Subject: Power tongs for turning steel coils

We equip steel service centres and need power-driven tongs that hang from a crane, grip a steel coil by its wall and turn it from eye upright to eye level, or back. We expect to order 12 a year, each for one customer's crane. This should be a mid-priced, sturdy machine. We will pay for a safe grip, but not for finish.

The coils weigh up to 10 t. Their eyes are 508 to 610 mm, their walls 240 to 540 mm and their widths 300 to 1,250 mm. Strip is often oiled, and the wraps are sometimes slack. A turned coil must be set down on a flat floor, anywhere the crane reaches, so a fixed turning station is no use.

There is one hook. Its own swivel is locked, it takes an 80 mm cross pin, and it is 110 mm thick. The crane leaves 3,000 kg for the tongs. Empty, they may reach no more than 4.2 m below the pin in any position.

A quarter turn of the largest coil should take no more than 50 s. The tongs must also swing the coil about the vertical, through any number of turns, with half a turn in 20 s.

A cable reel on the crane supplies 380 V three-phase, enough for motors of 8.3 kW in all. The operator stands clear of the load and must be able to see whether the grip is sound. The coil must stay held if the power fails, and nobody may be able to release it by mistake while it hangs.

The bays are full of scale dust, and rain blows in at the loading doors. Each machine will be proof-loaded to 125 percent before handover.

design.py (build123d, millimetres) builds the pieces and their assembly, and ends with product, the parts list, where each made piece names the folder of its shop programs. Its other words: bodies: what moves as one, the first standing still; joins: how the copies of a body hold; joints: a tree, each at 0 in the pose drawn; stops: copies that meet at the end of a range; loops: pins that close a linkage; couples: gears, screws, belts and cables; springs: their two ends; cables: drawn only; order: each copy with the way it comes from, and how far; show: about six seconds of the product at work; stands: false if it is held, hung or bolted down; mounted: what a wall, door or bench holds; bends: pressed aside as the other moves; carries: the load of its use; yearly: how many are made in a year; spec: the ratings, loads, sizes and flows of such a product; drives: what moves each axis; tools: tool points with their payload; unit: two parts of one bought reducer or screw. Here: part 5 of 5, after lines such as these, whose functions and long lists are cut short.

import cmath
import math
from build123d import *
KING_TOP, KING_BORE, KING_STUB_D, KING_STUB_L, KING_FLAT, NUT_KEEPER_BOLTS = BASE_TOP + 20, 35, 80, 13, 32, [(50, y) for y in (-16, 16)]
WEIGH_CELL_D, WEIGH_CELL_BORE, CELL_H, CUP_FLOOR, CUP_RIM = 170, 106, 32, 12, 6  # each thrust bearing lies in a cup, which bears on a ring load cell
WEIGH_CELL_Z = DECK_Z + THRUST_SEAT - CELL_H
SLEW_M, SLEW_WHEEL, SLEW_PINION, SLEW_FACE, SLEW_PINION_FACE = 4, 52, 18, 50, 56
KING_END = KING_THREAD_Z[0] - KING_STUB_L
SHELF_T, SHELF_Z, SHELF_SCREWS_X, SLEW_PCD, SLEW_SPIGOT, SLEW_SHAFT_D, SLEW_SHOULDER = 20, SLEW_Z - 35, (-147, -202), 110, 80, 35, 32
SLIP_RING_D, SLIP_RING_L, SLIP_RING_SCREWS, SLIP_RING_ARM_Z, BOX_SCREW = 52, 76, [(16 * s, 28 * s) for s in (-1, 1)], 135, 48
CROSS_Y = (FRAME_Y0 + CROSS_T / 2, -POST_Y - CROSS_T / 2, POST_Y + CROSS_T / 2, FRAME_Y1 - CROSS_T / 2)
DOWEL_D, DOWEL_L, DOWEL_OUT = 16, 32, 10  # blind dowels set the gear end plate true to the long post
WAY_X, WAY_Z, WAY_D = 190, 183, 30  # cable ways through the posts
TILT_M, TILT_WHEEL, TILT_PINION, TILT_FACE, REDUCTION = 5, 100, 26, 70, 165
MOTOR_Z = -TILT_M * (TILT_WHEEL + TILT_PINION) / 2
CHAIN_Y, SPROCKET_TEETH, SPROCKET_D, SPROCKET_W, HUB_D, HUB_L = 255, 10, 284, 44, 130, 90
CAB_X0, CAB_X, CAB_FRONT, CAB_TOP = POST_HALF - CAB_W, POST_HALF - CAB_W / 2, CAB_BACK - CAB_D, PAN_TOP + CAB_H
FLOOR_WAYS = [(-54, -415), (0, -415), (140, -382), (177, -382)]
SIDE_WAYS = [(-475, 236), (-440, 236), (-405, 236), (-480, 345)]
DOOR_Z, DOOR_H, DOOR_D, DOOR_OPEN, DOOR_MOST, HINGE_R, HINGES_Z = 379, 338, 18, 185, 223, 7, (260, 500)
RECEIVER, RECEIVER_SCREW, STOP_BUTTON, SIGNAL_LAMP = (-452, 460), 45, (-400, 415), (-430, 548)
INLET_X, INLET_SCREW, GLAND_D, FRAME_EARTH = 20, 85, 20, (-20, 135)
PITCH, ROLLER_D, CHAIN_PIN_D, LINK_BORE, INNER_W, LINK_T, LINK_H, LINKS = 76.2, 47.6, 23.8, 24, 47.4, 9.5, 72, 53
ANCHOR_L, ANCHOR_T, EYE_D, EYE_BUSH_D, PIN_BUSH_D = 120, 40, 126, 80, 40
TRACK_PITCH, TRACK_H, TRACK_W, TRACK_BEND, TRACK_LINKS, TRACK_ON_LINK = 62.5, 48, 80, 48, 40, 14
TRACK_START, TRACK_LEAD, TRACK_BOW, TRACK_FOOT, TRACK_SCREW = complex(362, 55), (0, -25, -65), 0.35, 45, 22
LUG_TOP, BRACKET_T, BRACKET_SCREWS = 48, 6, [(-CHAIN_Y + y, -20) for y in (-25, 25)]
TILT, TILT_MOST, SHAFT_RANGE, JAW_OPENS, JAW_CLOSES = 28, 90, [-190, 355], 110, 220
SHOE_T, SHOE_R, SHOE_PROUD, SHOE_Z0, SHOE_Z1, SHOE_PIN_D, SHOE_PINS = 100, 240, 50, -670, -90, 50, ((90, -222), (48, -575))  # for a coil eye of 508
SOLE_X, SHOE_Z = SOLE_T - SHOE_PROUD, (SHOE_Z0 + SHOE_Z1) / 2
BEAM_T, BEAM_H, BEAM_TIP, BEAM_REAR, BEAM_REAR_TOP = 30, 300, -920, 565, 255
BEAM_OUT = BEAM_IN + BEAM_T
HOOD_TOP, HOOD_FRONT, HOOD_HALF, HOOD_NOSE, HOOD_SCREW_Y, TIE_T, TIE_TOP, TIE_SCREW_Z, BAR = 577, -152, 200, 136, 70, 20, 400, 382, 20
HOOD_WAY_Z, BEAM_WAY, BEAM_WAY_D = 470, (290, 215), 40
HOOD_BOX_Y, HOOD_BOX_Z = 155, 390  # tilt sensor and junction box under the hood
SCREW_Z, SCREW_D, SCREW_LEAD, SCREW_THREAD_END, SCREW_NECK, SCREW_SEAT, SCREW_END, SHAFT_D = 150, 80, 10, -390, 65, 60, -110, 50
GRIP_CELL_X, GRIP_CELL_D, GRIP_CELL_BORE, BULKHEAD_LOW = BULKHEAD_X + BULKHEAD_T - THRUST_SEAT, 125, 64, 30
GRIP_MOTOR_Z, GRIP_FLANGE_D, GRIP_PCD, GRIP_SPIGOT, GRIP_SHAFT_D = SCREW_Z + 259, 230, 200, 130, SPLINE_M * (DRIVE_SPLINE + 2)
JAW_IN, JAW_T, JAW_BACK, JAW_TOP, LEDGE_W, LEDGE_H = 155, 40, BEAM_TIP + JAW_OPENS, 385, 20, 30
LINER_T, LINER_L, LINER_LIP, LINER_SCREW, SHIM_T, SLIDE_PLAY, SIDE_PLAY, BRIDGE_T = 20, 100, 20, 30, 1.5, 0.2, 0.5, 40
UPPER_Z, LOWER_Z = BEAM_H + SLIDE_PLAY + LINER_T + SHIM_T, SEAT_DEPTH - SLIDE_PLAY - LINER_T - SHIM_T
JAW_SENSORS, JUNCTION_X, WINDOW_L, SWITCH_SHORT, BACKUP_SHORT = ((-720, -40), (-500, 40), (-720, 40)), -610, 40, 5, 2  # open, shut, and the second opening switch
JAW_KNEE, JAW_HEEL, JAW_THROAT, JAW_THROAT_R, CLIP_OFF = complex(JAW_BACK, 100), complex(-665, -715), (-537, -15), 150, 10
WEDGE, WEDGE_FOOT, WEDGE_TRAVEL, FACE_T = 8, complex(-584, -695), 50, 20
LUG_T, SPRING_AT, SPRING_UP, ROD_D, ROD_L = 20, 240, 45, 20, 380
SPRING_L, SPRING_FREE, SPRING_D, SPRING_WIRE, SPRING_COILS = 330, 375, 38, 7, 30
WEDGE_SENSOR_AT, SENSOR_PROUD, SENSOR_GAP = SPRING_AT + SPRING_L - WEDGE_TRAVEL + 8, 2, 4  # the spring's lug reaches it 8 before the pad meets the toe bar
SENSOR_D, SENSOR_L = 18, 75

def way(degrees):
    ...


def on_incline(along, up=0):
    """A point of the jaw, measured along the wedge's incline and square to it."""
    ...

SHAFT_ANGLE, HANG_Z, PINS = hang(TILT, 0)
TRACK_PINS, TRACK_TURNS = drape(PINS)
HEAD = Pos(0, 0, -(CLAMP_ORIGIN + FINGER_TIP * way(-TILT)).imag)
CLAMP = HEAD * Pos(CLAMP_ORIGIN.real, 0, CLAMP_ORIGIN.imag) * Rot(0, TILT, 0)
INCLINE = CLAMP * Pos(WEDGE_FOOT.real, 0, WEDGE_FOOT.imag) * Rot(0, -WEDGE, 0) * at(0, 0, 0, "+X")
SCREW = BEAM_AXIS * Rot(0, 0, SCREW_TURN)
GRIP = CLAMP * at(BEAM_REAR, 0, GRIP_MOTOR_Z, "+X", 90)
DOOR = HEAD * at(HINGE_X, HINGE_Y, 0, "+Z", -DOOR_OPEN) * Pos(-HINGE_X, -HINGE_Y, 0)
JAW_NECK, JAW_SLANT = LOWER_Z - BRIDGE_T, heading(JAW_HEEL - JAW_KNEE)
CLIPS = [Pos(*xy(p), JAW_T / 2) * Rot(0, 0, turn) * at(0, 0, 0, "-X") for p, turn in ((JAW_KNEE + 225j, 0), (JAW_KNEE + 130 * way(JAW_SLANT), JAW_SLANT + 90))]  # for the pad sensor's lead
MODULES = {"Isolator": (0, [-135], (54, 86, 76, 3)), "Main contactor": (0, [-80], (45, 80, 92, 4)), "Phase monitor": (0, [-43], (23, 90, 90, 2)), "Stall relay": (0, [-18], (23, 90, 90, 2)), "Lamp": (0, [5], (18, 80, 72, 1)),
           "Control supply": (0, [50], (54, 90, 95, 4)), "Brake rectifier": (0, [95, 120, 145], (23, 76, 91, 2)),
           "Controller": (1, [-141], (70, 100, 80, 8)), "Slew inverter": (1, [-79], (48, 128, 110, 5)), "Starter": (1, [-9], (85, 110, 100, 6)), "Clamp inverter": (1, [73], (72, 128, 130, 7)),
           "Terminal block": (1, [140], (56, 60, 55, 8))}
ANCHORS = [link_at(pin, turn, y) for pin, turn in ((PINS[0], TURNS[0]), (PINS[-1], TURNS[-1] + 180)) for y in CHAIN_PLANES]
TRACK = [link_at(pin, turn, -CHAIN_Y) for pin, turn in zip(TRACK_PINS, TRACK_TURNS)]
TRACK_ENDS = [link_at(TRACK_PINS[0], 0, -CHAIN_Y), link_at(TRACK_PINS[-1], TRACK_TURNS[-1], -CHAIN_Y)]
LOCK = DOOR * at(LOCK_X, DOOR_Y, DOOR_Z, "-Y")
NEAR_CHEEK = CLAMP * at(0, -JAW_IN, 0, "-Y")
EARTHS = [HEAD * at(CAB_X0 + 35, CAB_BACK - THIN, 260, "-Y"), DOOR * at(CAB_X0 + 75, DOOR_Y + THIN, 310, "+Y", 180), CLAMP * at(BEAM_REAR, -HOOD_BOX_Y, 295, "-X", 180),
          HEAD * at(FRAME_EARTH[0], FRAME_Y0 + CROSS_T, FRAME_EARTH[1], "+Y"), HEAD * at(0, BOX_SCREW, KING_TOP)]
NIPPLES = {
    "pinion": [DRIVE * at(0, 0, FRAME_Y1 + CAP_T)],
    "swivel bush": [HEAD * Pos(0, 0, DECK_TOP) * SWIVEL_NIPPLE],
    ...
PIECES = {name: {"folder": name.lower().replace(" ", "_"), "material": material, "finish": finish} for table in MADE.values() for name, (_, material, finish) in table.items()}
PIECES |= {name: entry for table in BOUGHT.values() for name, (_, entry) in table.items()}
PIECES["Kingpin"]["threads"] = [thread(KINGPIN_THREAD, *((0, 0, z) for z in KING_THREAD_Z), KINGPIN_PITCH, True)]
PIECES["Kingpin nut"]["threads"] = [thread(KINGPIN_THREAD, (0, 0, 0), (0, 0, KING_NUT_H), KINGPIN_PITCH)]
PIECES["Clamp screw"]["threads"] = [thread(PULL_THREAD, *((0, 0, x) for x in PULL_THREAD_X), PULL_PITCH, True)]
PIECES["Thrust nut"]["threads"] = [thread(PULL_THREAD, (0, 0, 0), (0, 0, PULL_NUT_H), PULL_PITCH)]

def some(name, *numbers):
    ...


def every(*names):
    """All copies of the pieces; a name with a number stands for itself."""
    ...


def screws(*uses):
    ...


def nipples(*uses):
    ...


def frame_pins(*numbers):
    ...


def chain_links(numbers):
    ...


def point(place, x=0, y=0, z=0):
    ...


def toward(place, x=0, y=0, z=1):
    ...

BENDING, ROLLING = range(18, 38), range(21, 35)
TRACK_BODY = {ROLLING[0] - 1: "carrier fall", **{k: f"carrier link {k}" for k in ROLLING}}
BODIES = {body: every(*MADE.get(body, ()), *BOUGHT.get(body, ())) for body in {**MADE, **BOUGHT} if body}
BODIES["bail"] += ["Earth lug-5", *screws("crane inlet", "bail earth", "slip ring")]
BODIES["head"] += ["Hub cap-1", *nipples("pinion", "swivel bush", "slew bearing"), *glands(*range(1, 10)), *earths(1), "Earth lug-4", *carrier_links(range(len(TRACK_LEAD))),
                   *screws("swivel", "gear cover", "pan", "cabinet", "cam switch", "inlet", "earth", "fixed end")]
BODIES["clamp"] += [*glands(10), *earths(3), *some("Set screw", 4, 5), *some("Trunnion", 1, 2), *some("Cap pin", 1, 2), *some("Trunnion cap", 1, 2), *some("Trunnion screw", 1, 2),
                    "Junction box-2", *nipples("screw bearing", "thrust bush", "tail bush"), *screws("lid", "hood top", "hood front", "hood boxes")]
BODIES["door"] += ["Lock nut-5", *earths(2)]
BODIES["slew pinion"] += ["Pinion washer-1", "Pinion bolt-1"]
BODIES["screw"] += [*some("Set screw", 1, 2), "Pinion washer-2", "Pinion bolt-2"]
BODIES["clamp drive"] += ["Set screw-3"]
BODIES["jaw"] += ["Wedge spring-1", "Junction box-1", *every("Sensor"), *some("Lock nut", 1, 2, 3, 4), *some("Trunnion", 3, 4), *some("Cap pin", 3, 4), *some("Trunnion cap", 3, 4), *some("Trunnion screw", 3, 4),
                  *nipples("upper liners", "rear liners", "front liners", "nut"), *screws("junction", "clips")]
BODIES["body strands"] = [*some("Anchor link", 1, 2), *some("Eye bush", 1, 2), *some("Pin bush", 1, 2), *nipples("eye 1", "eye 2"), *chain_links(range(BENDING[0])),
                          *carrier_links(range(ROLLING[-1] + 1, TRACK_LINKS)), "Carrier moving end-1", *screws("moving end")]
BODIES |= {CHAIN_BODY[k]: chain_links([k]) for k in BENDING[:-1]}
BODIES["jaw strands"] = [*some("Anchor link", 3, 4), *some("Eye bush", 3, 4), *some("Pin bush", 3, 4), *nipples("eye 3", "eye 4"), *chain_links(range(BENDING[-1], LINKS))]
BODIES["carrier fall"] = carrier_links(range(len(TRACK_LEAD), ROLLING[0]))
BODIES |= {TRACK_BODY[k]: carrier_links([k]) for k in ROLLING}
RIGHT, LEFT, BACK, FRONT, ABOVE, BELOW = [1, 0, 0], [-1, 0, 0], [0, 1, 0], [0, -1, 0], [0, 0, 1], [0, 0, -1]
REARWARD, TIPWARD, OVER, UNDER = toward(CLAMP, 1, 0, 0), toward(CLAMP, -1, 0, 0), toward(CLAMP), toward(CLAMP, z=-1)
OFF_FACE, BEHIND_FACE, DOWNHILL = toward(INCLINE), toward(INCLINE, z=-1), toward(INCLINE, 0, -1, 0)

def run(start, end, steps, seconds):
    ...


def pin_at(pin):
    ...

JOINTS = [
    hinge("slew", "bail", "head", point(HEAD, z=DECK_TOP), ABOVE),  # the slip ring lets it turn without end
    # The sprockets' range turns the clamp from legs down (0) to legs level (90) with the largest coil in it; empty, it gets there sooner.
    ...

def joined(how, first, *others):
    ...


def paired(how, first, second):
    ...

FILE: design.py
# MAG fillets with a leg of half the thinner plate; trunnions and bridge ledges are bevelled and welded through. Beads and bevels are left out
# S690QL is preheated before it is welded
# TIG on the stainless hood, cabinet, lid and door, whose corners are welded shut, though drawn open
# Set screws, dowels and every screw without a lock nut go in with locking compound; bolts are grade 8.8, socket screws 10.9.
# Tip bolts and nut bolts, which stop the opening jaw, are grade 10.9.
JOINS = [
    *joined("weld", "Bail base", "Kingpin", "Bail cheek", "Bail rib"), *joined("weld", "Bail cheek-1", "Bail rib-1", "Bail rib-2", "Pin boss-1", "Pin cradle"), *joined("weld", "Bail cheek-2", "Bail rib-3", "Bail rib-4", "Pin boss-2"),
    *joined("weld", "Short post", "Deck", "Chain guard-1"), *joined("weld", "Long post", "Deck", "Chain guard-2", "Cleat plate"),
    *joined("weld", "Cabinet", "Rain lid", "Cabinet front", "Hinge pin", "Earth stud-1"), *joined("weld", "Door", "Hinge socket", "Earth stud-2"), *joined("weld", "Hood", "Hood side"),
    *joined("weld", "Finger cheek", "Finger rib"), *paired("weld", "Beam side", "Finger cheek"), *paired("weld", "Beam side", "Trunnion"), *joined("weld", "Beam side", "Bulkhead", "Hood tie", "Rear plate"),
    *joined("weld", "Beam side-1", "Slideway-1", "Slideway-2"), *joined("weld", "Beam side-2", "Slideway-3", "Slideway-4"), *joined("weld", "Rear plate", "Cover post", "Hood bar", "Earth stud-3"),
    *joined("weld", "Jaw rib", "Face plate", "Lower bridge", "Back plate", "Trunnion tie"), *joined("weld", "Bridge gusset", "Face plate", "Lower bridge"), *joined("weld", "Jaw rib-1", "Trunnion-3"), *joined("weld", "Jaw rib-2", "Trunnion-4"),
    *joined("weld", "Near jaw cheek", "Face plate", "Lower bridge", "Toe bar", "Bridge ledge-1", "Chain stop-1"), *joined("weld", "Far jaw cheek", "Face plate", "Lower bridge", "Toe bar", "Bridge ledge-2", "Chain stop-2"),
    *joined("weld", "Lower bridge", "Nut plate", "Nut gusset"), *joined("weld", "Nut plate", "Nut gusset"), *joined("weld", "Face plate", "Spring fork"), *joined("weld", "Spring lug", "Pad plate", "Spring rod"), *joined("weld", "Pad plate", "Pad lip"),
    *joined("press", "Long post", *frame_pins(1, 2)), *joined("press", "Gear end plate", *frame_pins(3, 4)), *joined("press", "Swivel housing", "Swivel bush", "Swivel seal"),
    *joined("press", "Sprocket shaft", "Shaft bearing inner"), *joined("press", "Pinion shaft", "Pinion bearing inner"), *paired("press", "Anchor link", "Eye bush"), *paired("press", "Anchor link", "Pin bush"),
    *joined("press", "Kingpin", "Slew bearing rollers"), *joined("press", "Clamp screw", "Screw bearing rollers"), *joined("press", "Muff pin", "Muff"), *joined("press", "Wheel hub", "Hub bearing inner"),
    *joined("press", "Wheel dowel", "Wheel hub", "Tilt wheel"), *paired("press", "Trunnion", "Cap pin"), *joined("press", "Bulkhead", "Thrust bush"), *joined("press", "Beam tip", "Tail bush"),
    *joined("glue", "Cabinet front", "Door gasket"),
    *(join for name, (rail, _, _) in MODULES.items() for join in joined("snap", f"Top-hat rail-{rail + 1}", name)),
]


def put(source, travel, *names):
    return {"put": [copy for name in names for copy in ([name] if name[0] == "@" else every(name))], "from": source, "travel": travel}


def bring(path, *names):
    return {"put": every(*names), "path": path}


def group(name, first, *steps):
    return {"group": name, "steps": [{"put": every(*first) if isinstance(first, tuple) else every(first)}, *steps]}


def both_sides(travel, name, numbers=None):
    """The first half of the copies from the front, the second from the back."""
    names = some(name, *numbers) if numbers else every(name)
    return put(FRONT, travel, *names[:len(names) // 2]), put(BACK, travel, *names[len(names) // 2:])


def earthed(source, number):
    return put(source, 20, f"Earth lug-{number}"), put(source, 20, f"Earth nut-{number}")


def greased(use):
    return put(toward(NIPPLES[use][0]), 20, *nipples(use))


def dowelled(first):
    return put(LEFT, 40, *frame_pins(first)), put(RIGHT, 40, *frame_pins(first + 1))


def fit_glands(outside, numbers, *way_out):
    return put(outside, 30, *some("Cable gland", *numbers)), bring([[-30 * v for v in outside], *way_out], *some("Gland nut", *numbers))


# Seats for bearings, liners and rollers are machined after welding, each weldment is then painted, and the pad is pulled down on its spring as it is hooked on; the steps leave that out
BAIL_STEPS = [
    {"put": ["Bail base-1"]}, put(ABOVE, 300, "Kingpin"),
    group("front cheek", "Bail cheek-1", put(BACK, 30, "Pin boss-1")), put(ABOVE, 50, "@front cheek"), group("back cheek", "Bail cheek-2", put(FRONT, 30, "Pin boss-2")), put(ABOVE, 50, "@back cheek"),
    *both_sides(120, "Bail rib"), put(FRONT, 40, "Pin cradle"), put(RIGHT, 260, "Crane inlet", "Earth lug-5"), put(ABOVE, 600, *screws("crane inlet", "bail earth")),
    put(FRONT, 500, "Hook pin"), put(ABOVE, 100, "Pin keeper"), *both_sides(40, "Keeper bolt"),
]
SWIVEL_STEPS = [
    group("swivel", "Swivel housing", put(BELOW, 90, "Swivel bush"), put(ABOVE, 20, "Swivel seal"), greased("swivel bush")),
    group("posts", "Deck", put(FRONT, 30, "Short post"), put(BACK, 30, "Long post"), *both_sides(30, "Chain guard"), put(BACK, 30, "Cleat plate"),
          put(ABOVE, 60, "@swivel"), put(ABOVE, 60, "Swivel screw"), *both_sides(60, "Post grommet"), *dowelled(1)),
    group("slew cup", "Slew bearing cup", put(BELOW, 50, "Slew bearing race", "Slew bearing rollers"), greased("slew bearing")),
    put(BELOW, 300, "@posts"), bring([[0, 0, -200], [400, 0, 0]], "Weigh cell"), {"put": ["@slew cup"], "path": [[0, 0, -180], [400, 0, 0]]}, put(RIGHT, 250, "Kingpin key-1"), put(LEFT, 250, "Kingpin key-2"),
    bring([[0, 0, -120], [400, 0, 0]], "Slew wheel"), bring([[0, 0, -70], [400, 0, 0]], "Kingpin nut"), put(RIGHT, 220, "Nut keeper"), put(BELOW, 60, "Nut keeper bolt"),
    bring([[0, 0, -20], [400, 0, 0]], "Slip ring rotor", "Slip ring case"), put(BELOW, 100, *screws("slip ring")), put(BACK, 60, "Slip ring bolt"),
    group("slew drive", ("Slew motor", "Slew output"), put(ABOVE, 110, "Slew shelf"), put(ABOVE, 100, "Slew motor screw"), put(ABOVE, 70, "Slew pinion"), put(ABOVE, 20, "Pinion washer-1"), put(ABOVE, 40, "Pinion bolt-1")),
    put(LEFT, 260, "@slew drive"), put(LEFT, 120, "Shelf shim"), *both_sides(70, "Shelf bolt"),
]
MOTOR_BOLT_PAIRS = ((1, (1, 4)), (-1, (2, 3)))
TILT_STEPS = [
    put(BACK, 500, "Sprocket shaft"), put(FRONT, 220, "Shaft bearing inner-1", "Shaft bearing outer-1"), put(BACK, 330, "Shaft bearing inner-2", "Shaft bearing outer-2"),
    put(FRONT, 300, "Floating cap"), put(BACK, 300, "Bearing cap"), *both_sides(50, "Cap bolt", range(1, 13)), *both_sides(300, "Spacer sleeve"),
    group("gearmotor", ("Reducer case", "Reducer input", "Reducer output"), put(FRONT, 80, "Tilt stator", "Tilt rotor", "Tilt brake", "Fan cowl"),
          *(put([s, 0, 0], 80, *some("Tilt motor nut", *pair)) for s, pair in MOTOR_BOLT_PAIRS), *(bring([[0, 50, 0], [150 * s, 0, 0]], *some("Tilt motor bolt", *pair)) for s, pair in MOTOR_BOLT_PAIRS)),
    {"put": ["@gearmotor"], "path": [[0, -50, 0], [0, 0, -50], [0, -120, 0], [0, 0, -500]]}, put(BACK, 240, "Reducer bolt"),
    *(bring([[0, -35, 0], [300 * s, 0, 0]], *some("Reducer nut", *half)) for s, half in ((1, (1, 2, 7, 8)), (-1, (3, 4, 5, 6)))),
    put(BACK, 120, "Quill"), *both_sides(240, "Sprocket"),
    group("wheel", "Wheel hub", put(BACK, 80, "Tilt wheel"), put(FRONT, 70, "Wheel dowel"), put(FRONT, 70, "Wheel bolt")), put(BACK, 140, "@wheel"), *both_sides(20, "End washer"), *both_sides(40, "End bolt"),
    put(BACK, 200, "Pinion shaft"), put(LEFT, 30, "Side plate-1"), put(LEFT, 60, *some("Frame bolt", *range(4, 10))),
    group("gear end", "Gear end plate", *dowelled(3)), {"put": ["@gear end"], "path": [[DOWEL_OUT + 1, 0, 0], [0, 100, 0]]}, put(LEFT, 60, *some("Frame bolt", 10, 11, 12)),
    put(RIGHT, 30, "Side plate-2"), put(RIGHT, 60, *some("Frame bolt", *range(16, 25))),
    group("fan end", "Fan end plate", put(BACK, 20, "Earth lug-4"), put(BACK, 20, *screws("earth"))), put(FRONT, 60, "@fan end"),
    put(LEFT, 60, *some("Frame bolt", 1, 2, 3)), put(RIGHT, 60, *some("Frame bolt", 13, 14, 15)),
    put(BACK, 50, "Pinion bearing inner", "Pinion bearing outer"), put(BACK, 30, "Pinion cap"), put(BACK, 40, *some("Cap bolt", 13, 14, 15, 16)), greased("pinion"),
    put(BACK, 50, "Hub bearing inner", "Hub bearing outer"), put(BACK, 30, "Hub cap"), put(BACK, 40, *some("Cap bolt", 17, 18, 19, 20)),
    put(BACK, 90, "Cam switch", "Cam spindle"), put(BACK, 90, *screws("cam switch")),
]
OFF_SCREW = [toward(CLAMP, 220, 0, 0), toward(CLAMP, z=350)]
CLAMP_STEPS = [
    group("pad", "Pad plate", put(TIPWARD, 30, "Spring lug"), put(DOWNHILL, 40, "Spring rod"), put(REARWARD, 30, "Pad lip"), put(TIPWARD, 80, "Wedge runner"), put(REARWARD, 50, "Runner screw"), put(OVER, 30, "Pad buffer"),
          put(REARWARD, 30, "Pad facing"), put(REARWARD, 50, "Facing screw"), bring([toward(INCLINE, 0, -ROD_L, 0), toward(INCLINE, z=-80)], "Wedge spring")),

    group("jaw", "Face plate", put(OFF_FACE, 30, "Spring fork"), put(TIPWARD, 30, "Jaw rib"), *both_sides(50, "Trunnion", (3, 4)), put(UNDER, 150, "Trunnion tie"), put(OVER, 30, "Lower bridge"), put(REARWARD, 130, "Bridge gusset"),
          put(TIPWARD, 50, "Back plate"), put(OVER, 30, "Nut plate"), put(REARWARD, 160, "Nut gusset"), put(FRONT, 150, "Near jaw cheek"), put(BACK, 150, "Far jaw cheek"), *both_sides(50, "Chain stop"), *both_sides(40, "Grease plug"),
          put(UNDER, 50, "Toe bar"), put(OVER, 50, "Bridge ledge"), put(OFF_FACE, 160, "Roller block"), put(OFF_FACE, 160, "Block screw"), put(REARWARD, 200, "@pad"),
          put(BEHIND_FACE, 300, "Guide washer"), put(BEHIND_FACE, 300, "Guide screw", "Sensor-4"), put(BEHIND_FACE, 200, "Lock nut-4"), greased("rear liners"), greased("front liners"),
          *(put(toward(NEAR_CHEEK * place), 30, name) for place, *names in zip(CLIPS, every("Cable clip"), screws("clips")) for name in names),
          *(bring([toward(CLAMP, z=30), toward(CLAMP, -320, 0, 0)], *some(name, 1, 2, 3, 4)) for name in ("Liner shim", "Liner")), put(OVER, 450, *some("Liner screw", *range(1, 9)))),
    group("bridge", "Upper bridge", *(put(UNDER, 30, *some(name, 5, 6, 7, 8)) for name in ("Liner shim", "Liner")), put(UNDER, 60, *some("Liner screw", *range(9, 17))),
          put(OVER, 80, "Sensor-1", "Sensor-2", "Sensor-3", "Junction box-1"), greased("upper liners"), put(OVER, 50, *screws("junction"), "Lock nut-1", "Lock nut-2", "Lock nut-3")),
    group("screw and nut", "Clamp screw", put(TIPWARD, 360, "Screw nut") | {"lead": SCREW_LEAD, "at": point(SCREW)}, greased("nut")),
    group("screw cup", "Screw bearing cup", put(REARWARD, 50, "Screw bearing race", "Screw bearing rollers"), greased("screw bearing")),
    group("muff", "Muff", put(toward(SCREW, 1, 0, 0), 80, "Muff pin")),
    group("shoe", "Finger shoe", put(TIPWARD, 30, "Shoe liner"), put(TIPWARD, 40, "Shoe screw")),
    group("tip", "Beam tip", put(REARWARD, 70, "Tail bush"), greased("tail bush")),
    group("hood", "Hood", *both_sides(30, "Hood side"), *fit_glands(TIPWARD, [10], toward(CLAMP, z=-250))),
    group("body", "Finger cheek-1", put(BACK, 30, "Finger rib"), put(BACK, 30, "Finger cheek-2"), *both_sides(30, "Beam side"), *both_sides(50, "Trunnion", (1, 2)), *both_sides(60, "Slideway"),
          put(OVER, 320, "Bulkhead"), put(OVER, 120, "Hood tie"), put(REARWARD, 30, "Rear plate"), put(REARWARD, 30, "Cover post"), put(OVER, 60, "Hood bar"), put(TIPWARD, 20, "Earth stud-3"), *earthed(TIPWARD, 3), put(FRONT, 50, "Beam grommet"),
          put(TIPWARD, 180, "@shoe"), put(FRONT, 240, "Shoe pin"), put(REARWARD, 60, "Set screw-4", "Set screw-5"), put(TIPWARD, 650, "Thrust bush"), greased("thrust bush"),
          put(TIPWARD, 650, "@jaw"), put(TIPWARD, 860, "@screw and nut"), put(TIPWARD, 210, "Nut bolt"), put(TIPWARD, 650, "@bridge"), put(TIPWARD, 650, "Bridge shim"), *both_sides(60, "Bridge screw"), put(TIPWARD, 70, "@tip"), put(TIPWARD, 100, "Tip bolt"),
          bring(OFF_SCREW, "Grip cell"), {"put": ["@screw cup"], "path": OFF_SCREW}, bring(OFF_SCREW, "Thrust nut"), bring([toward(SCREW, 40, 0, 0), toward(CLAMP, z=200)], "Set screw-1"), {"put": ["@muff"], "path": OFF_SCREW},
          bring([toward(CLAMP, -40, 0, 0), toward(CLAMP, z=550)], "Flange bearing", "Bearing insert"), put(TIPWARD, 60, "Rear bolt"),
          put(REARWARD, 800, "Drive shaft"), put(toward(SCREW, 1, 0, 0), 120, "Set screw-2"), put(REARWARD, 70, "Driven sprocket"), put(REARWARD, 30, "Pinion washer-2"), put(REARWARD, 40, "Pinion bolt-2"),
          put(TIPWARD, 60, "Tilt sensor", "Junction box-2"), put(TIPWARD, 60, *screws("hood boxes")),
          bring([toward(CLAMP, -92, 0, 0), toward(CLAMP, z=350)], "Clamp motor", "Clamp output"), put(REARWARD, 90, "Clamp motor bolt"), put(REARWARD, 70, "Torque limiter"),
          put(toward(GRIP, 1, 0, 0), 60, "Set screw-3"), {"put": ["Drive chain-1"], "in_place": "threaded"}, put(REARWARD, 100, "End cover"), put(REARWARD, 30, "End cover screw"),
          put(TIPWARD, 850, "Screw lid"), put(OVER, 120, *screws("lid")), put(OVER, 360, "@hood"), put(OVER, 40, *screws("hood top")), put(TIPWARD, 40, *screws("hood front"))),
    put(BELOW, 200, "@body"),
    *(group(f"anchor {n}", f"Anchor link-{n}", put(FRONT, 70, f"Eye bush-{n}", f"Pin bush-{n}"), greased(f"eye {n}")) for n in (1, 2, 3, 4)),
    *(put(side, 60, name) for n, side in zip((1, 2, 3, 4), (FRONT, BACK) * 2) for name in (f"Cap pin-{n}", f"@anchor {n}", f"Trunnion cap-{n}", f"Trunnion screw-{n}")),
    {"put": chain_links(range(LINKS)), "in_place": "threaded"},
]
ELECTRIC_STEPS = [
    put(RIGHT, 40, "Carrier bracket"), put(RIGHT, 140, "Bracket bolt"), {"put": every("Carrier fixed end", "Carrier link", "Carrier separator link", "Carrier moving end"), "in_place": "threaded"},
    put(ABOVE, 70, *screws("fixed end")), put(toward(TRACK_ENDS[1], 0, -1, 0), 70, *screws("moving end")),
    put(ABOVE, 360, "Swivel cover"), put(LEFT, 70, *screws("swivel")[:2]), put(RIGHT, 70, *screws("swivel")[2:]),
    group("gear cover", "Gear cover", *fit_glands(BACK, [9], [0, 0, -100])), put(BACK, 360, "@gear cover"), put(BACK, 30, *screws("gear cover")),
    group("cabinet door", "Door", put(toward(DOOR, -1, 0, 0), 20, "Hinge socket"), put(toward(LOCK, z=-1), 20, "Earth stud-2"), *earthed(toward(LOCK, z=-1), 2),
          bring([toward(LOCK, z=40)], "Lock body", "Lock cam"), put(toward(LOCK, z=-1), 40, "Lock nut-5", "Lock tongue")),
    group("control cabinet", "Cabinet", put(FRONT, 20, "Cabinet front"), put(LEFT, 20, "Hinge pin"), put(ABOVE, 40, "Rain lid"), put(FRONT, 20, "Earth stud-1"), *earthed(FRONT, 1),
          *fit_glands(RIGHT, [5, 6, 7, 8], [0, 0, 15], [0, -160, 0]), *fit_glands(BELOW, [1, 2, 3, 4], [0, -160, 0]), put(BELOW, 60, "Top pan"), put(BELOW, 60, *screws("cabinet")), put(ABOVE, 20, "Cabinet nut"),
          put(RIGHT, 30, "Receiver"), bring([[-35, 0, 0], [0, -160, 0]], "Receiver screw"), put(RIGHT, 70, "Cabinet stay"), put(RIGHT, 70, "Stay screw-1", "Stay screw-2"), bring([[-35, 0, 0], [0, -160, 0]], "Stay nut"),
          put(LEFT, 60, "Stop button", "Signal lamp"), bring([[50, 0, 0], [0, 0, -40], [0, -160, 0]], "Button nut"),
          put(FRONT, 200, "Top-hat rail"), put(FRONT, 200, "Rail screw"), put(BACK, 20, "Rail nut"), put(FRONT, 200, *MODULES), put(FRONT, 60, "Door gasket"), bring([[0, 0, 25], [-100, -100, 0]], "@cabinet door")),
    put(FRONT, 600, "@control cabinet"), put(FRONT, 20, *screws("pan")), put(RIGHT, 70, "Stay screw-3"), put(ABOVE, 30, "Supply inlet"), put(ABOVE, 50, *screws("inlet")),
]


def lead(body, place, radius, *corners):
    """A cable's points along straight runs, with a bend of this radius at each corner."""
    corners = [Vector(*corner) for corner in corners]
    ways = [(b - a).normalized() for a, b in zip(corners, corners[1:])]
    points = [(corners[0], ways[0])]
    for corner, come, go in zip(corners[1:], ways, ways[1:]):
        back = radius * math.tan(math.radians(come.get_angle(go)) / 2)
        points += [(corner - come * back, come), (corner + go * back, go)]
    return [[body, point(place, *p), toward(place, *w)] for p, w in [*points, (corners[-1], ways[-1])]]


def cable(d, *runs, finish="black rubber"):
    return {"d": d, "finish": finish, "through": [p for points in runs for p in points]}


def to_clamp(side, radius, beside):
    """Through the carrier, back down the load chain on the side away from the jaw, and round the chain's edge below the jaw's reach."""
    lane, plane, edge, wrap = -13 * side, 56, 60 + 8 * side, 520 - 25 * side
    swing, along = max(plane, lane + 2 * radius), -44 - 8 * side
    owner = {k: "head" if k < len(TRACK_LEAD) else TRACK_BODY.get(max(k, ROLLING[0] - 1), "body strands") for k in range(TRACK_LINKS)}
    links = [(owner[k], TRACK[k]) for k in range(TRACK_LINKS) if k < 4 or k % 4 == 3 or k in ROLLING or k - 1 in ROLLING]
    top, off = ANCHOR_L + (TRACK_ON_LINK + 0.5) * PITCH, -LUG_TOP - TRACK_H / 2
    return [[body, point(place, TRACK_PITCH / 2, 0, lane), toward(place, 1, 0, 0)] for body, place in links] + lead(
        "body strands", ANCHORS[0], radius, (top, off, lane), (top + 60, off, lane), (top + 60, beside, swing), (top, beside, swing), (top - 120, along, plane),
        (wrap + 170, along, plane), (wrap, edge, plane), (wrap - 110, edge, -plane), (350, edge, -plane))


def slack_loop(x, z, out, size):
    """Corners of the loop that hangs beside the hole in the beam, and pays out as the clamp tilts."""
    y, low = -BEAM_OUT - out, z - 2.5 * size
    return (x - 1.5 * size, y, low + size / 2), (x, y, low), (x, y, z)


def wire(*corners):
    return cable(4, lead("head", HEAD, 13, *corners))


LUG_END, EARTH = (22, 0, 3.5), "#7fae2a plastic"

# Supply rails
#   380 V three-phase, 25 A, 4 x 4 mm2: the crane's reel > crane inlet > hollow kingpin > slip ring > supply inlet (where a test lead can be plugged instead) > white lead > isolator > main contactor
#     > starter, both inverters and the brake rectifiers; the isolator also feeds the phase monitor and the control supply.
#   170 V DC, 1 A each: three brake rectifiers. Each is switched on its DC side, the clamp's by its inverter's relay and the others by an output of the controller, so that a brake sets within 0.05 s.
#   24 V DC, 2.5 A: control supply > stop button > receiver's stop relay > phase monitor > coil of the main contactor and the controller's outputs; also controller, lamps and sensors.
#   Earth: crane inlet > kingpin's screw, and > slip ring > supply inlet > head frame's screw, and > terminal block > cabinet's stud > door's stud; each motor by a core of its cable, and the beam's stud from the clamp motor.
# Loads
#   Slew motor 0.8 A and brake: slew inverter (ramps of 2 s, 150 % at most), cable 7 x 1 mm2. Tilt motor 8.8 A and brake: starter and stall relay (130 %), 7 x 1.5 mm2.
#   Clamp motor 8.8 A and brake: clamp inverter (110 Hz until the grip cell feels the coil, then 25 Hz), 7 x 1.5 mm2 through the carrier.
# Inputs of the controller, by way of the terminal block
#   Receiver, cam switch and weigh cell: their own leads. Tilt sensor and grip cell: junction box under the hood, 12 x 0.34 mm2 through the carrier.
#   Jaw open, jaw shut (5 short of the stops) and wedge spent: junction box on the jaw, and on to the one under the hood.
#   The second opening switch (2 short of the stop) shares these leads but not the controller's inputs: the clamp inverter gets its command to open only through it.
# Interlocks
#   Loaded: the weigh cell reads 300 kg over the tongs' own weight, at any tilt. The jaw opens only when not loaded, and with two keys held.
#   Gripped: the grip cell reads over 180 kN and the wedge is not spent. Closing ends at 200 kN, and starts again by itself under 185 while loaded.
#   The signal lamp is green when gripped. Loaded and not gripped, it is red, its buzzer sounds, and neither tilt nor slew runs.
#   The tilt sensor ends the tilt at 0 and 90 degrees with any coil; the cam switch backs it up in the starter's coil circuit.
HOOD_BOX_X = BEAM_REAR - 32
CABLES = [
    cable(14, lead("bail", HEAD, 43, (0, 0, KING_TOP), (0, 0, KING_END))),
    cable(14, lead("head", HEAD, 43, (0, -SLIP_RING_D / 2, 150), (0, -88, 150), (-95, -88, 150), (5.5 - WAY_X, -70, WAY_Z), (5.5 - WAY_X, -520, WAY_Z), (-150, CROSS_Y[0], 178), (INLET_X - 75, CROSS_Y[0], 178))),
    cable(14, lead("head", HEAD, 43, (INLET_X + 75, CROSS_Y[0], 178), (140, CROSS_Y[0], 178), (185, -765, 178), (285, -765, 178), (270, -600, 178), (320, *SIDE_WAYS[0]), (-110, *SIDE_WAYS[0]), (-110, -480, 445), (-110, -415.5, 445)), finish="white rubber"),
    cable(12, lead("head", HEAD, 40, (*FLOOR_WAYS[1], 285), (*FLOOR_WAYS[1], MOTOR_Z + 150))),
    cable(10, lead("head", HEAD, 31, (*FLOOR_WAYS[0], 276), (*FLOOR_WAYS[0], 135), (-WAY_X - 7, -370, 150), (-WAY_X - 7, -320, WAY_Z), (-WAY_X - 7, -82, WAY_Z), (-165, -82, SHELF_Z - 145))),
    cable(8, lead("head", HEAD, 26, (*FLOOR_WAYS[2], 310), (*FLOOR_WAYS[2], 135), (WAY_X, -300, WAY_Z + 8), (WAY_X, 540, WAY_Z + 10), (WAY_X, 535, 0), (38, 535, 0))),
    cable(6, lead("head", HEAD, 20, (*FLOOR_WAYS[3], 310), (*FLOOR_WAYS[3], 140), (WAY_X, -300, WAY_Z - 6), (WAY_X, 0, WAY_Z - 6), *((x, 0, WEIGH_CELL_Z + CELL_H / 2) for x in (WAY_X, WEIGH_CELL_D / 2 - 3)))),
    cable(6, lead("head", HEAD, 19, (253, RECEIVER[0] + 12, RECEIVER[1] - 84), (253, RECEIVER[0] + 12, 270), (268, SIDE_WAYS[3][0], 270), (268, *SIDE_WAYS[3]), (170, *SIDE_WAYS[3]), (170, -416.5, SIDE_WAYS[3][1]))),
    cable(12, lead("head", HEAD, 37, (100, SIDE_WAYS[1][0], 276), (100, *SIDE_WAYS[1]), (296, *SIDE_WAYS[1]), (296, -CHAIN_Y - 13, 120), (296, -CHAIN_Y - 13, TRACK_START.imag), (345, -CHAIN_Y - 13, TRACK_START.imag)),
          to_clamp(-1, 36, -44), lead("clamp", CLAMP, 40, *slack_loop(BEAM_WAY[0] - 7, BEAM_WAY[1], 62, 40), (BEAM_WAY[0] - 7, -10, BEAM_WAY[1]), (BEAM_WAY[0] - 7, -10, GRIP_MOTOR_Z - 130))),
    cable(8, lead("head", HEAD, 26, (182, -388, 310), (182, *SIDE_WAYS[2]), (296, *SIDE_WAYS[2]), (296, -CHAIN_Y + 13, 135), (296, -CHAIN_Y + 13, TRACK_START.imag), (345, -CHAIN_Y + 13, TRACK_START.imag)),
          to_clamp(1, 25, -115), lead("clamp", CLAMP, 26, *slack_loop(BEAM_WAY[0] + 7, BEAM_WAY[1] + 7, 40, 46), (BEAM_WAY[0] + 7, 60, BEAM_WAY[1] + 7), (380, 70, 280), (470, HOOD_BOX_Y, 310),
                                      (470, HOOD_BOX_Y, HOOD_BOX_Z - 20), (HOOD_BOX_X, HOOD_BOX_Y, HOOD_BOX_Z - 20))),
    cable(5, lead("clamp", CLAMP, 16, (HOOD_BOX_X, -HOOD_BOX_Y, HOOD_BOX_Z), (505, -HOOD_BOX_Y, HOOD_BOX_Z), (505, -HOOD_BOX_Y, 530), (505, HOOD_BOX_Y, 530), (505, HOOD_BOX_Y, HOOD_BOX_Z + 24), (HOOD_BOX_X, HOOD_BOX_Y, HOOD_BOX_Z + 24))),
    cable(5, lead("clamp", CLAMP, 16, *((GRIP_CELL_X + CELL_H / 2, y, SCREW_Z) for y in (GRIP_CELL_D / 2 - 3, 94)), (100, 94, 200), (160, 94, 310), (440, HOOD_BOX_Y + 15, HOOD_BOX_Z), (HOOD_BOX_X, HOOD_BOX_Y + 15, HOOD_BOX_Z))),
    cable(8, lead("clamp", CLAMP, 26, (HOOD_BOX_X, HOOD_BOX_Y - 15, HOOD_BOX_Z + 8), (300, HOOD_BOX_Y - 15, HOOD_BOX_Z + 8), (-90, 115, HOOD_WAY_Z), (-90, 0, HOOD_WAY_Z), (HOOD_FRONT - 60, 0, HOOD_WAY_Z),
                  (HOOD_FRONT - 90, 150, 450), (HOOD_FRONT - 120, 150, 450)),  # a bight for the jaw's stroke
          lead("jaw", CLAMP, 40, (JUNCTION_X + 60, 0, 450), (JUNCTION_X, 0, 450), (JUNCTION_X, 0, UPPER_Z + BRIDGE_T + 32))),
    *(cable(5, lead("jaw", CLAMP, 16, (JUNCTION_X + k, y / 2, UPPER_Z + BRIDGE_T + 32), (JUNCTION_X + k, y / 2, 415), (x, y, 415), (x, y, BEAM_H + 7 + SENSOR_L))) for (x, y), k in zip(JAW_SENSORS, (-20, 20, -20))),
    cable(5, lead("jaw", CLAMP, 16, (JUNCTION_X - 30, 0, 378), (JAW_BACK - 4.5, 0, 372), *((p.real - 4.5, -JAW_IN - JAW_T / 2 - CLIP_OFF, p.imag) for p in (JAW_KNEE + 272j, JAW_KNEE, JAW_KNEE + 170 * way(JAW_SLANT))),
                  (JAW_BACK - 40, -150, -90), (JAW_BACK - 40, -70, -90), *((x, 0, z) for x, z in (on_incline(WEDGE_SENSOR_AT, -SENSOR_L - up) for up in (45, -SENSOR_PROUD))))),
    *(wire((-110 + 8 * k, -390, 523), (-110 + 8 * k, -390, 555 - 6 * k), (x, -390, 555 - 6 * k), (x, -390, top)) for k, (x, top) in enumerate(((75, 525), (-15, 525), (-55, 520)))),
    wire((-62, -375, 440), (-62, -375, 404)),
    *(wire((-55, y, 440), (-55, y, 421), (x, y, 421), (x, y, top)) for x, y, top in ((-3, -385, 395), (84, -395, 404), (120, -405, 442))),
    *(wire((-100 - 10 * k, y, 390), (-100 - 10 * k, y, 414), (x, y, 414), (x, y, top)) for k, (x, y, top) in enumerate(((7, -400, 435), (120, -418, 442), (145, -412, 442)))),
    wire((106, -425, 404), (106, -425, 421), (170, -425, 421), (170, -425, 442)),
    wire((12, -425, 435), (12, -425, 395)),
    wire((-100, -395, 290), (-100, -395, 268), (160, -395, 268), (160, -392, 310)),
    wire((-90, -419.5, 375), (-90, -462, 375), (-90, -462, SIGNAL_LAMP[1]), (-110, *SIGNAL_LAMP), (CAB_X0 + 40, *SIGNAL_LAMP)),
    wire((70, -430, 435), (70, -430, STOP_BUTTON[1]), (-95, -430, STOP_BUTTON[1]), (-122, *STOP_BUTTON), (CAB_X0 + 40, *STOP_BUTTON)),
    wire((30, -378, 520), (30, -378, 542), (62, -378, 542), (62, -378, 525)),
    wire((92, -372, 435), (92, -372, 418), (150, -372, 418), (150, -372, 370)),
    cable(4, lead("head", EARTHS[0], 13, LUG_END, (290, 0, 7), (290, 50, 7)), finish=EARTH),
    cable(4, lead("head", EARTHS[0], 13, LUG_END, (42, 0, 3.5), (42, 0, 32), (0, 10, 60), (0, 50, 115), (0, 50, 145)), lead("door", EARTHS[1], 13, (38, 0, 25), (38, 0, 3.5), LUG_END), finish=EARTH),
    cable(4, lead("head", EARTHS[3], 13, LUG_END, (70, 0, 3.5), (70, -40, 35), (70, -40, -1)), finish=EARTH),
    cable(4, lead("bail", EARTHS[4], 13, LUG_END, (60, 0, 3.5), (60, -28, 20), (38, -28, 20)), finish=EARTH),
    cable(4, lead("clamp", EARTHS[2], 13, LUG_END, (45, 0, 3.5), (45, 0, 140), (95, -17, 140)), finish=EARTH),
]

PAYLOAD = 10000
product = {
    "name": "Chain-hung tilting coil tongs, 10 t",
    "yearly": 12,
    "pieces": PIECES,
    "bodies": BODIES,
    "joins": JOINS,
    "joints": JOINTS,
    "loops": [{"between": ["jaw strands", "jaw"], "at": pin_at(PINS[-1]), "axis": FRONT},
              {"between": [TRACK_BODY[ROLLING[-1]], "body strands"], "at": pin_at(TRACK_PINS[ROLLING[-1] + 1]), "axis": FRONT}],
    "couples": [{"follows": "slew pinion", "drive": "slew", "ratio": SLEW_WHEEL / SLEW_PINION, "between": ["Slew pinion-1", "Slew wheel-1"]},
                {"follows": "tilt pinion", "drive": "tilt shaft", "ratio": -TILT_WHEEL / TILT_PINION, "between": ["Pinion shaft-1", "Tilt wheel-1"]},
                {"follows": "tilt rotor", "drive": "tilt pinion", "ratio": REDUCTION, "between": ["Reducer input-1", "Reducer output-1"], "unit": True},
                {"follows": "screw", "drive": "clamp", "ratio": -360 / SCREW_LEAD, "between": ["Clamp screw-1", "Screw nut-1"]},
                {"follows": "clamp drive", "drive": "screw", "between": ["Torque limiter-1", "Driven sprocket-1"], "belt": "Drive chain-1"}],
    "stops": [{"joint": "clamp", "at": -JAW_OPENS, "between": ["Near jaw cheek-1", "Beam tip-1"]}, {"joint": "clamp", "at": JAW_CLOSES, "between": ["Nut gusset-1", "Bulkhead-1"]},
              {"joint": "wedge", "at": 0, "between": ["Pad buffer-1", "Lower bridge-1"]}, {"joint": "wedge", "at": WEDGE_TRAVEL, "between": ["Pad plate-1", "Toe bar-1"]}],
    "bends": [["Door gasket-1", "Door-1"]],
    "springs": [{"copy": "Wedge spring-1", "from": ["jaw", point(INCLINE, 0, SPRING_AT, SPRING_UP)], "to": ["pad", point(INCLINE, 0, SPRING_AT + SPRING_L, SPRING_UP)]}],
    # Slew: 360 N m x 52/18; a ramp of 2 s asks 420 with the largest coil.
    # Tilt: the motor's 26.7 N m x 165 at 85 % is the reducer's 3700, x 100/26 at 97 %. 10 t ask 7200 with the legs down at 730 wide, and 12300 with the legs level at 1250 wide.
    # Clamp: 880 N m x 21/14 at 97 % on a lead of 10 at 25 %. The limiter slips at 1150 N m, and opening against the tightest wedge takes 950. The screw locks itself.
    "drives": [{"joint": "slew", "by": ["Slew motor-1", "Slew output-1"], "rated": 1000, "peak": 1500, "speed": 11.5, "brake": True},
               {"joint": "tilt shaft", "by": ["Tilt stator-1", "Tilt rotor-1"], "rated": 13800, "peak": 18000, "speed": 13.5, "brake": True},
               {"joint": "clamp", "by": ["Clamp motor-1", "Clamp output-1"], "rated": 200000, "peak": 260000, "speed": 10, "brake": True}],
    "tools": [{"on": "Shoe liner-1", "at": point(CLAMP, -SHOE_PROUD, 0, SHOE_Z), "payload_kg": PAYLOAD}],
    "carries": [{"on": ["Finger shoe-1", "Pad plate-1"], "newtons": round(9.81 * PAYLOAD)}],
    "cables": CABLES,
    "order": [*BAIL_STEPS, *SWIVEL_STEPS, *TILT_STEPS, *CLAMP_STEPS, *ELECTRIC_STEPS],
    "show": [{"move": {"door": DOOR_OPEN}, "seconds": 0.4}, {"move": {"lock": 90}, "seconds": 0.1},
             *run((TILT, 0), (0, 0), 28, 1), *run((0, 0), (0, 200), 10, 1), {"move": {"wedge": 16}, "seconds": 0.2},
             *run((0, 200), (TILT_MOST, 200), 90, 2.7), {"move": {"slew": 180}, "seconds": 1.6}],
    "stands": False,
    "mounted": ["Hook pin-1"],  # it hangs in the crane's hook, whose swivel is locked, and leans there by up to 6 degrees
    "spec": {"grams": 2500000, "volts": 380, "watts": 8300},
}
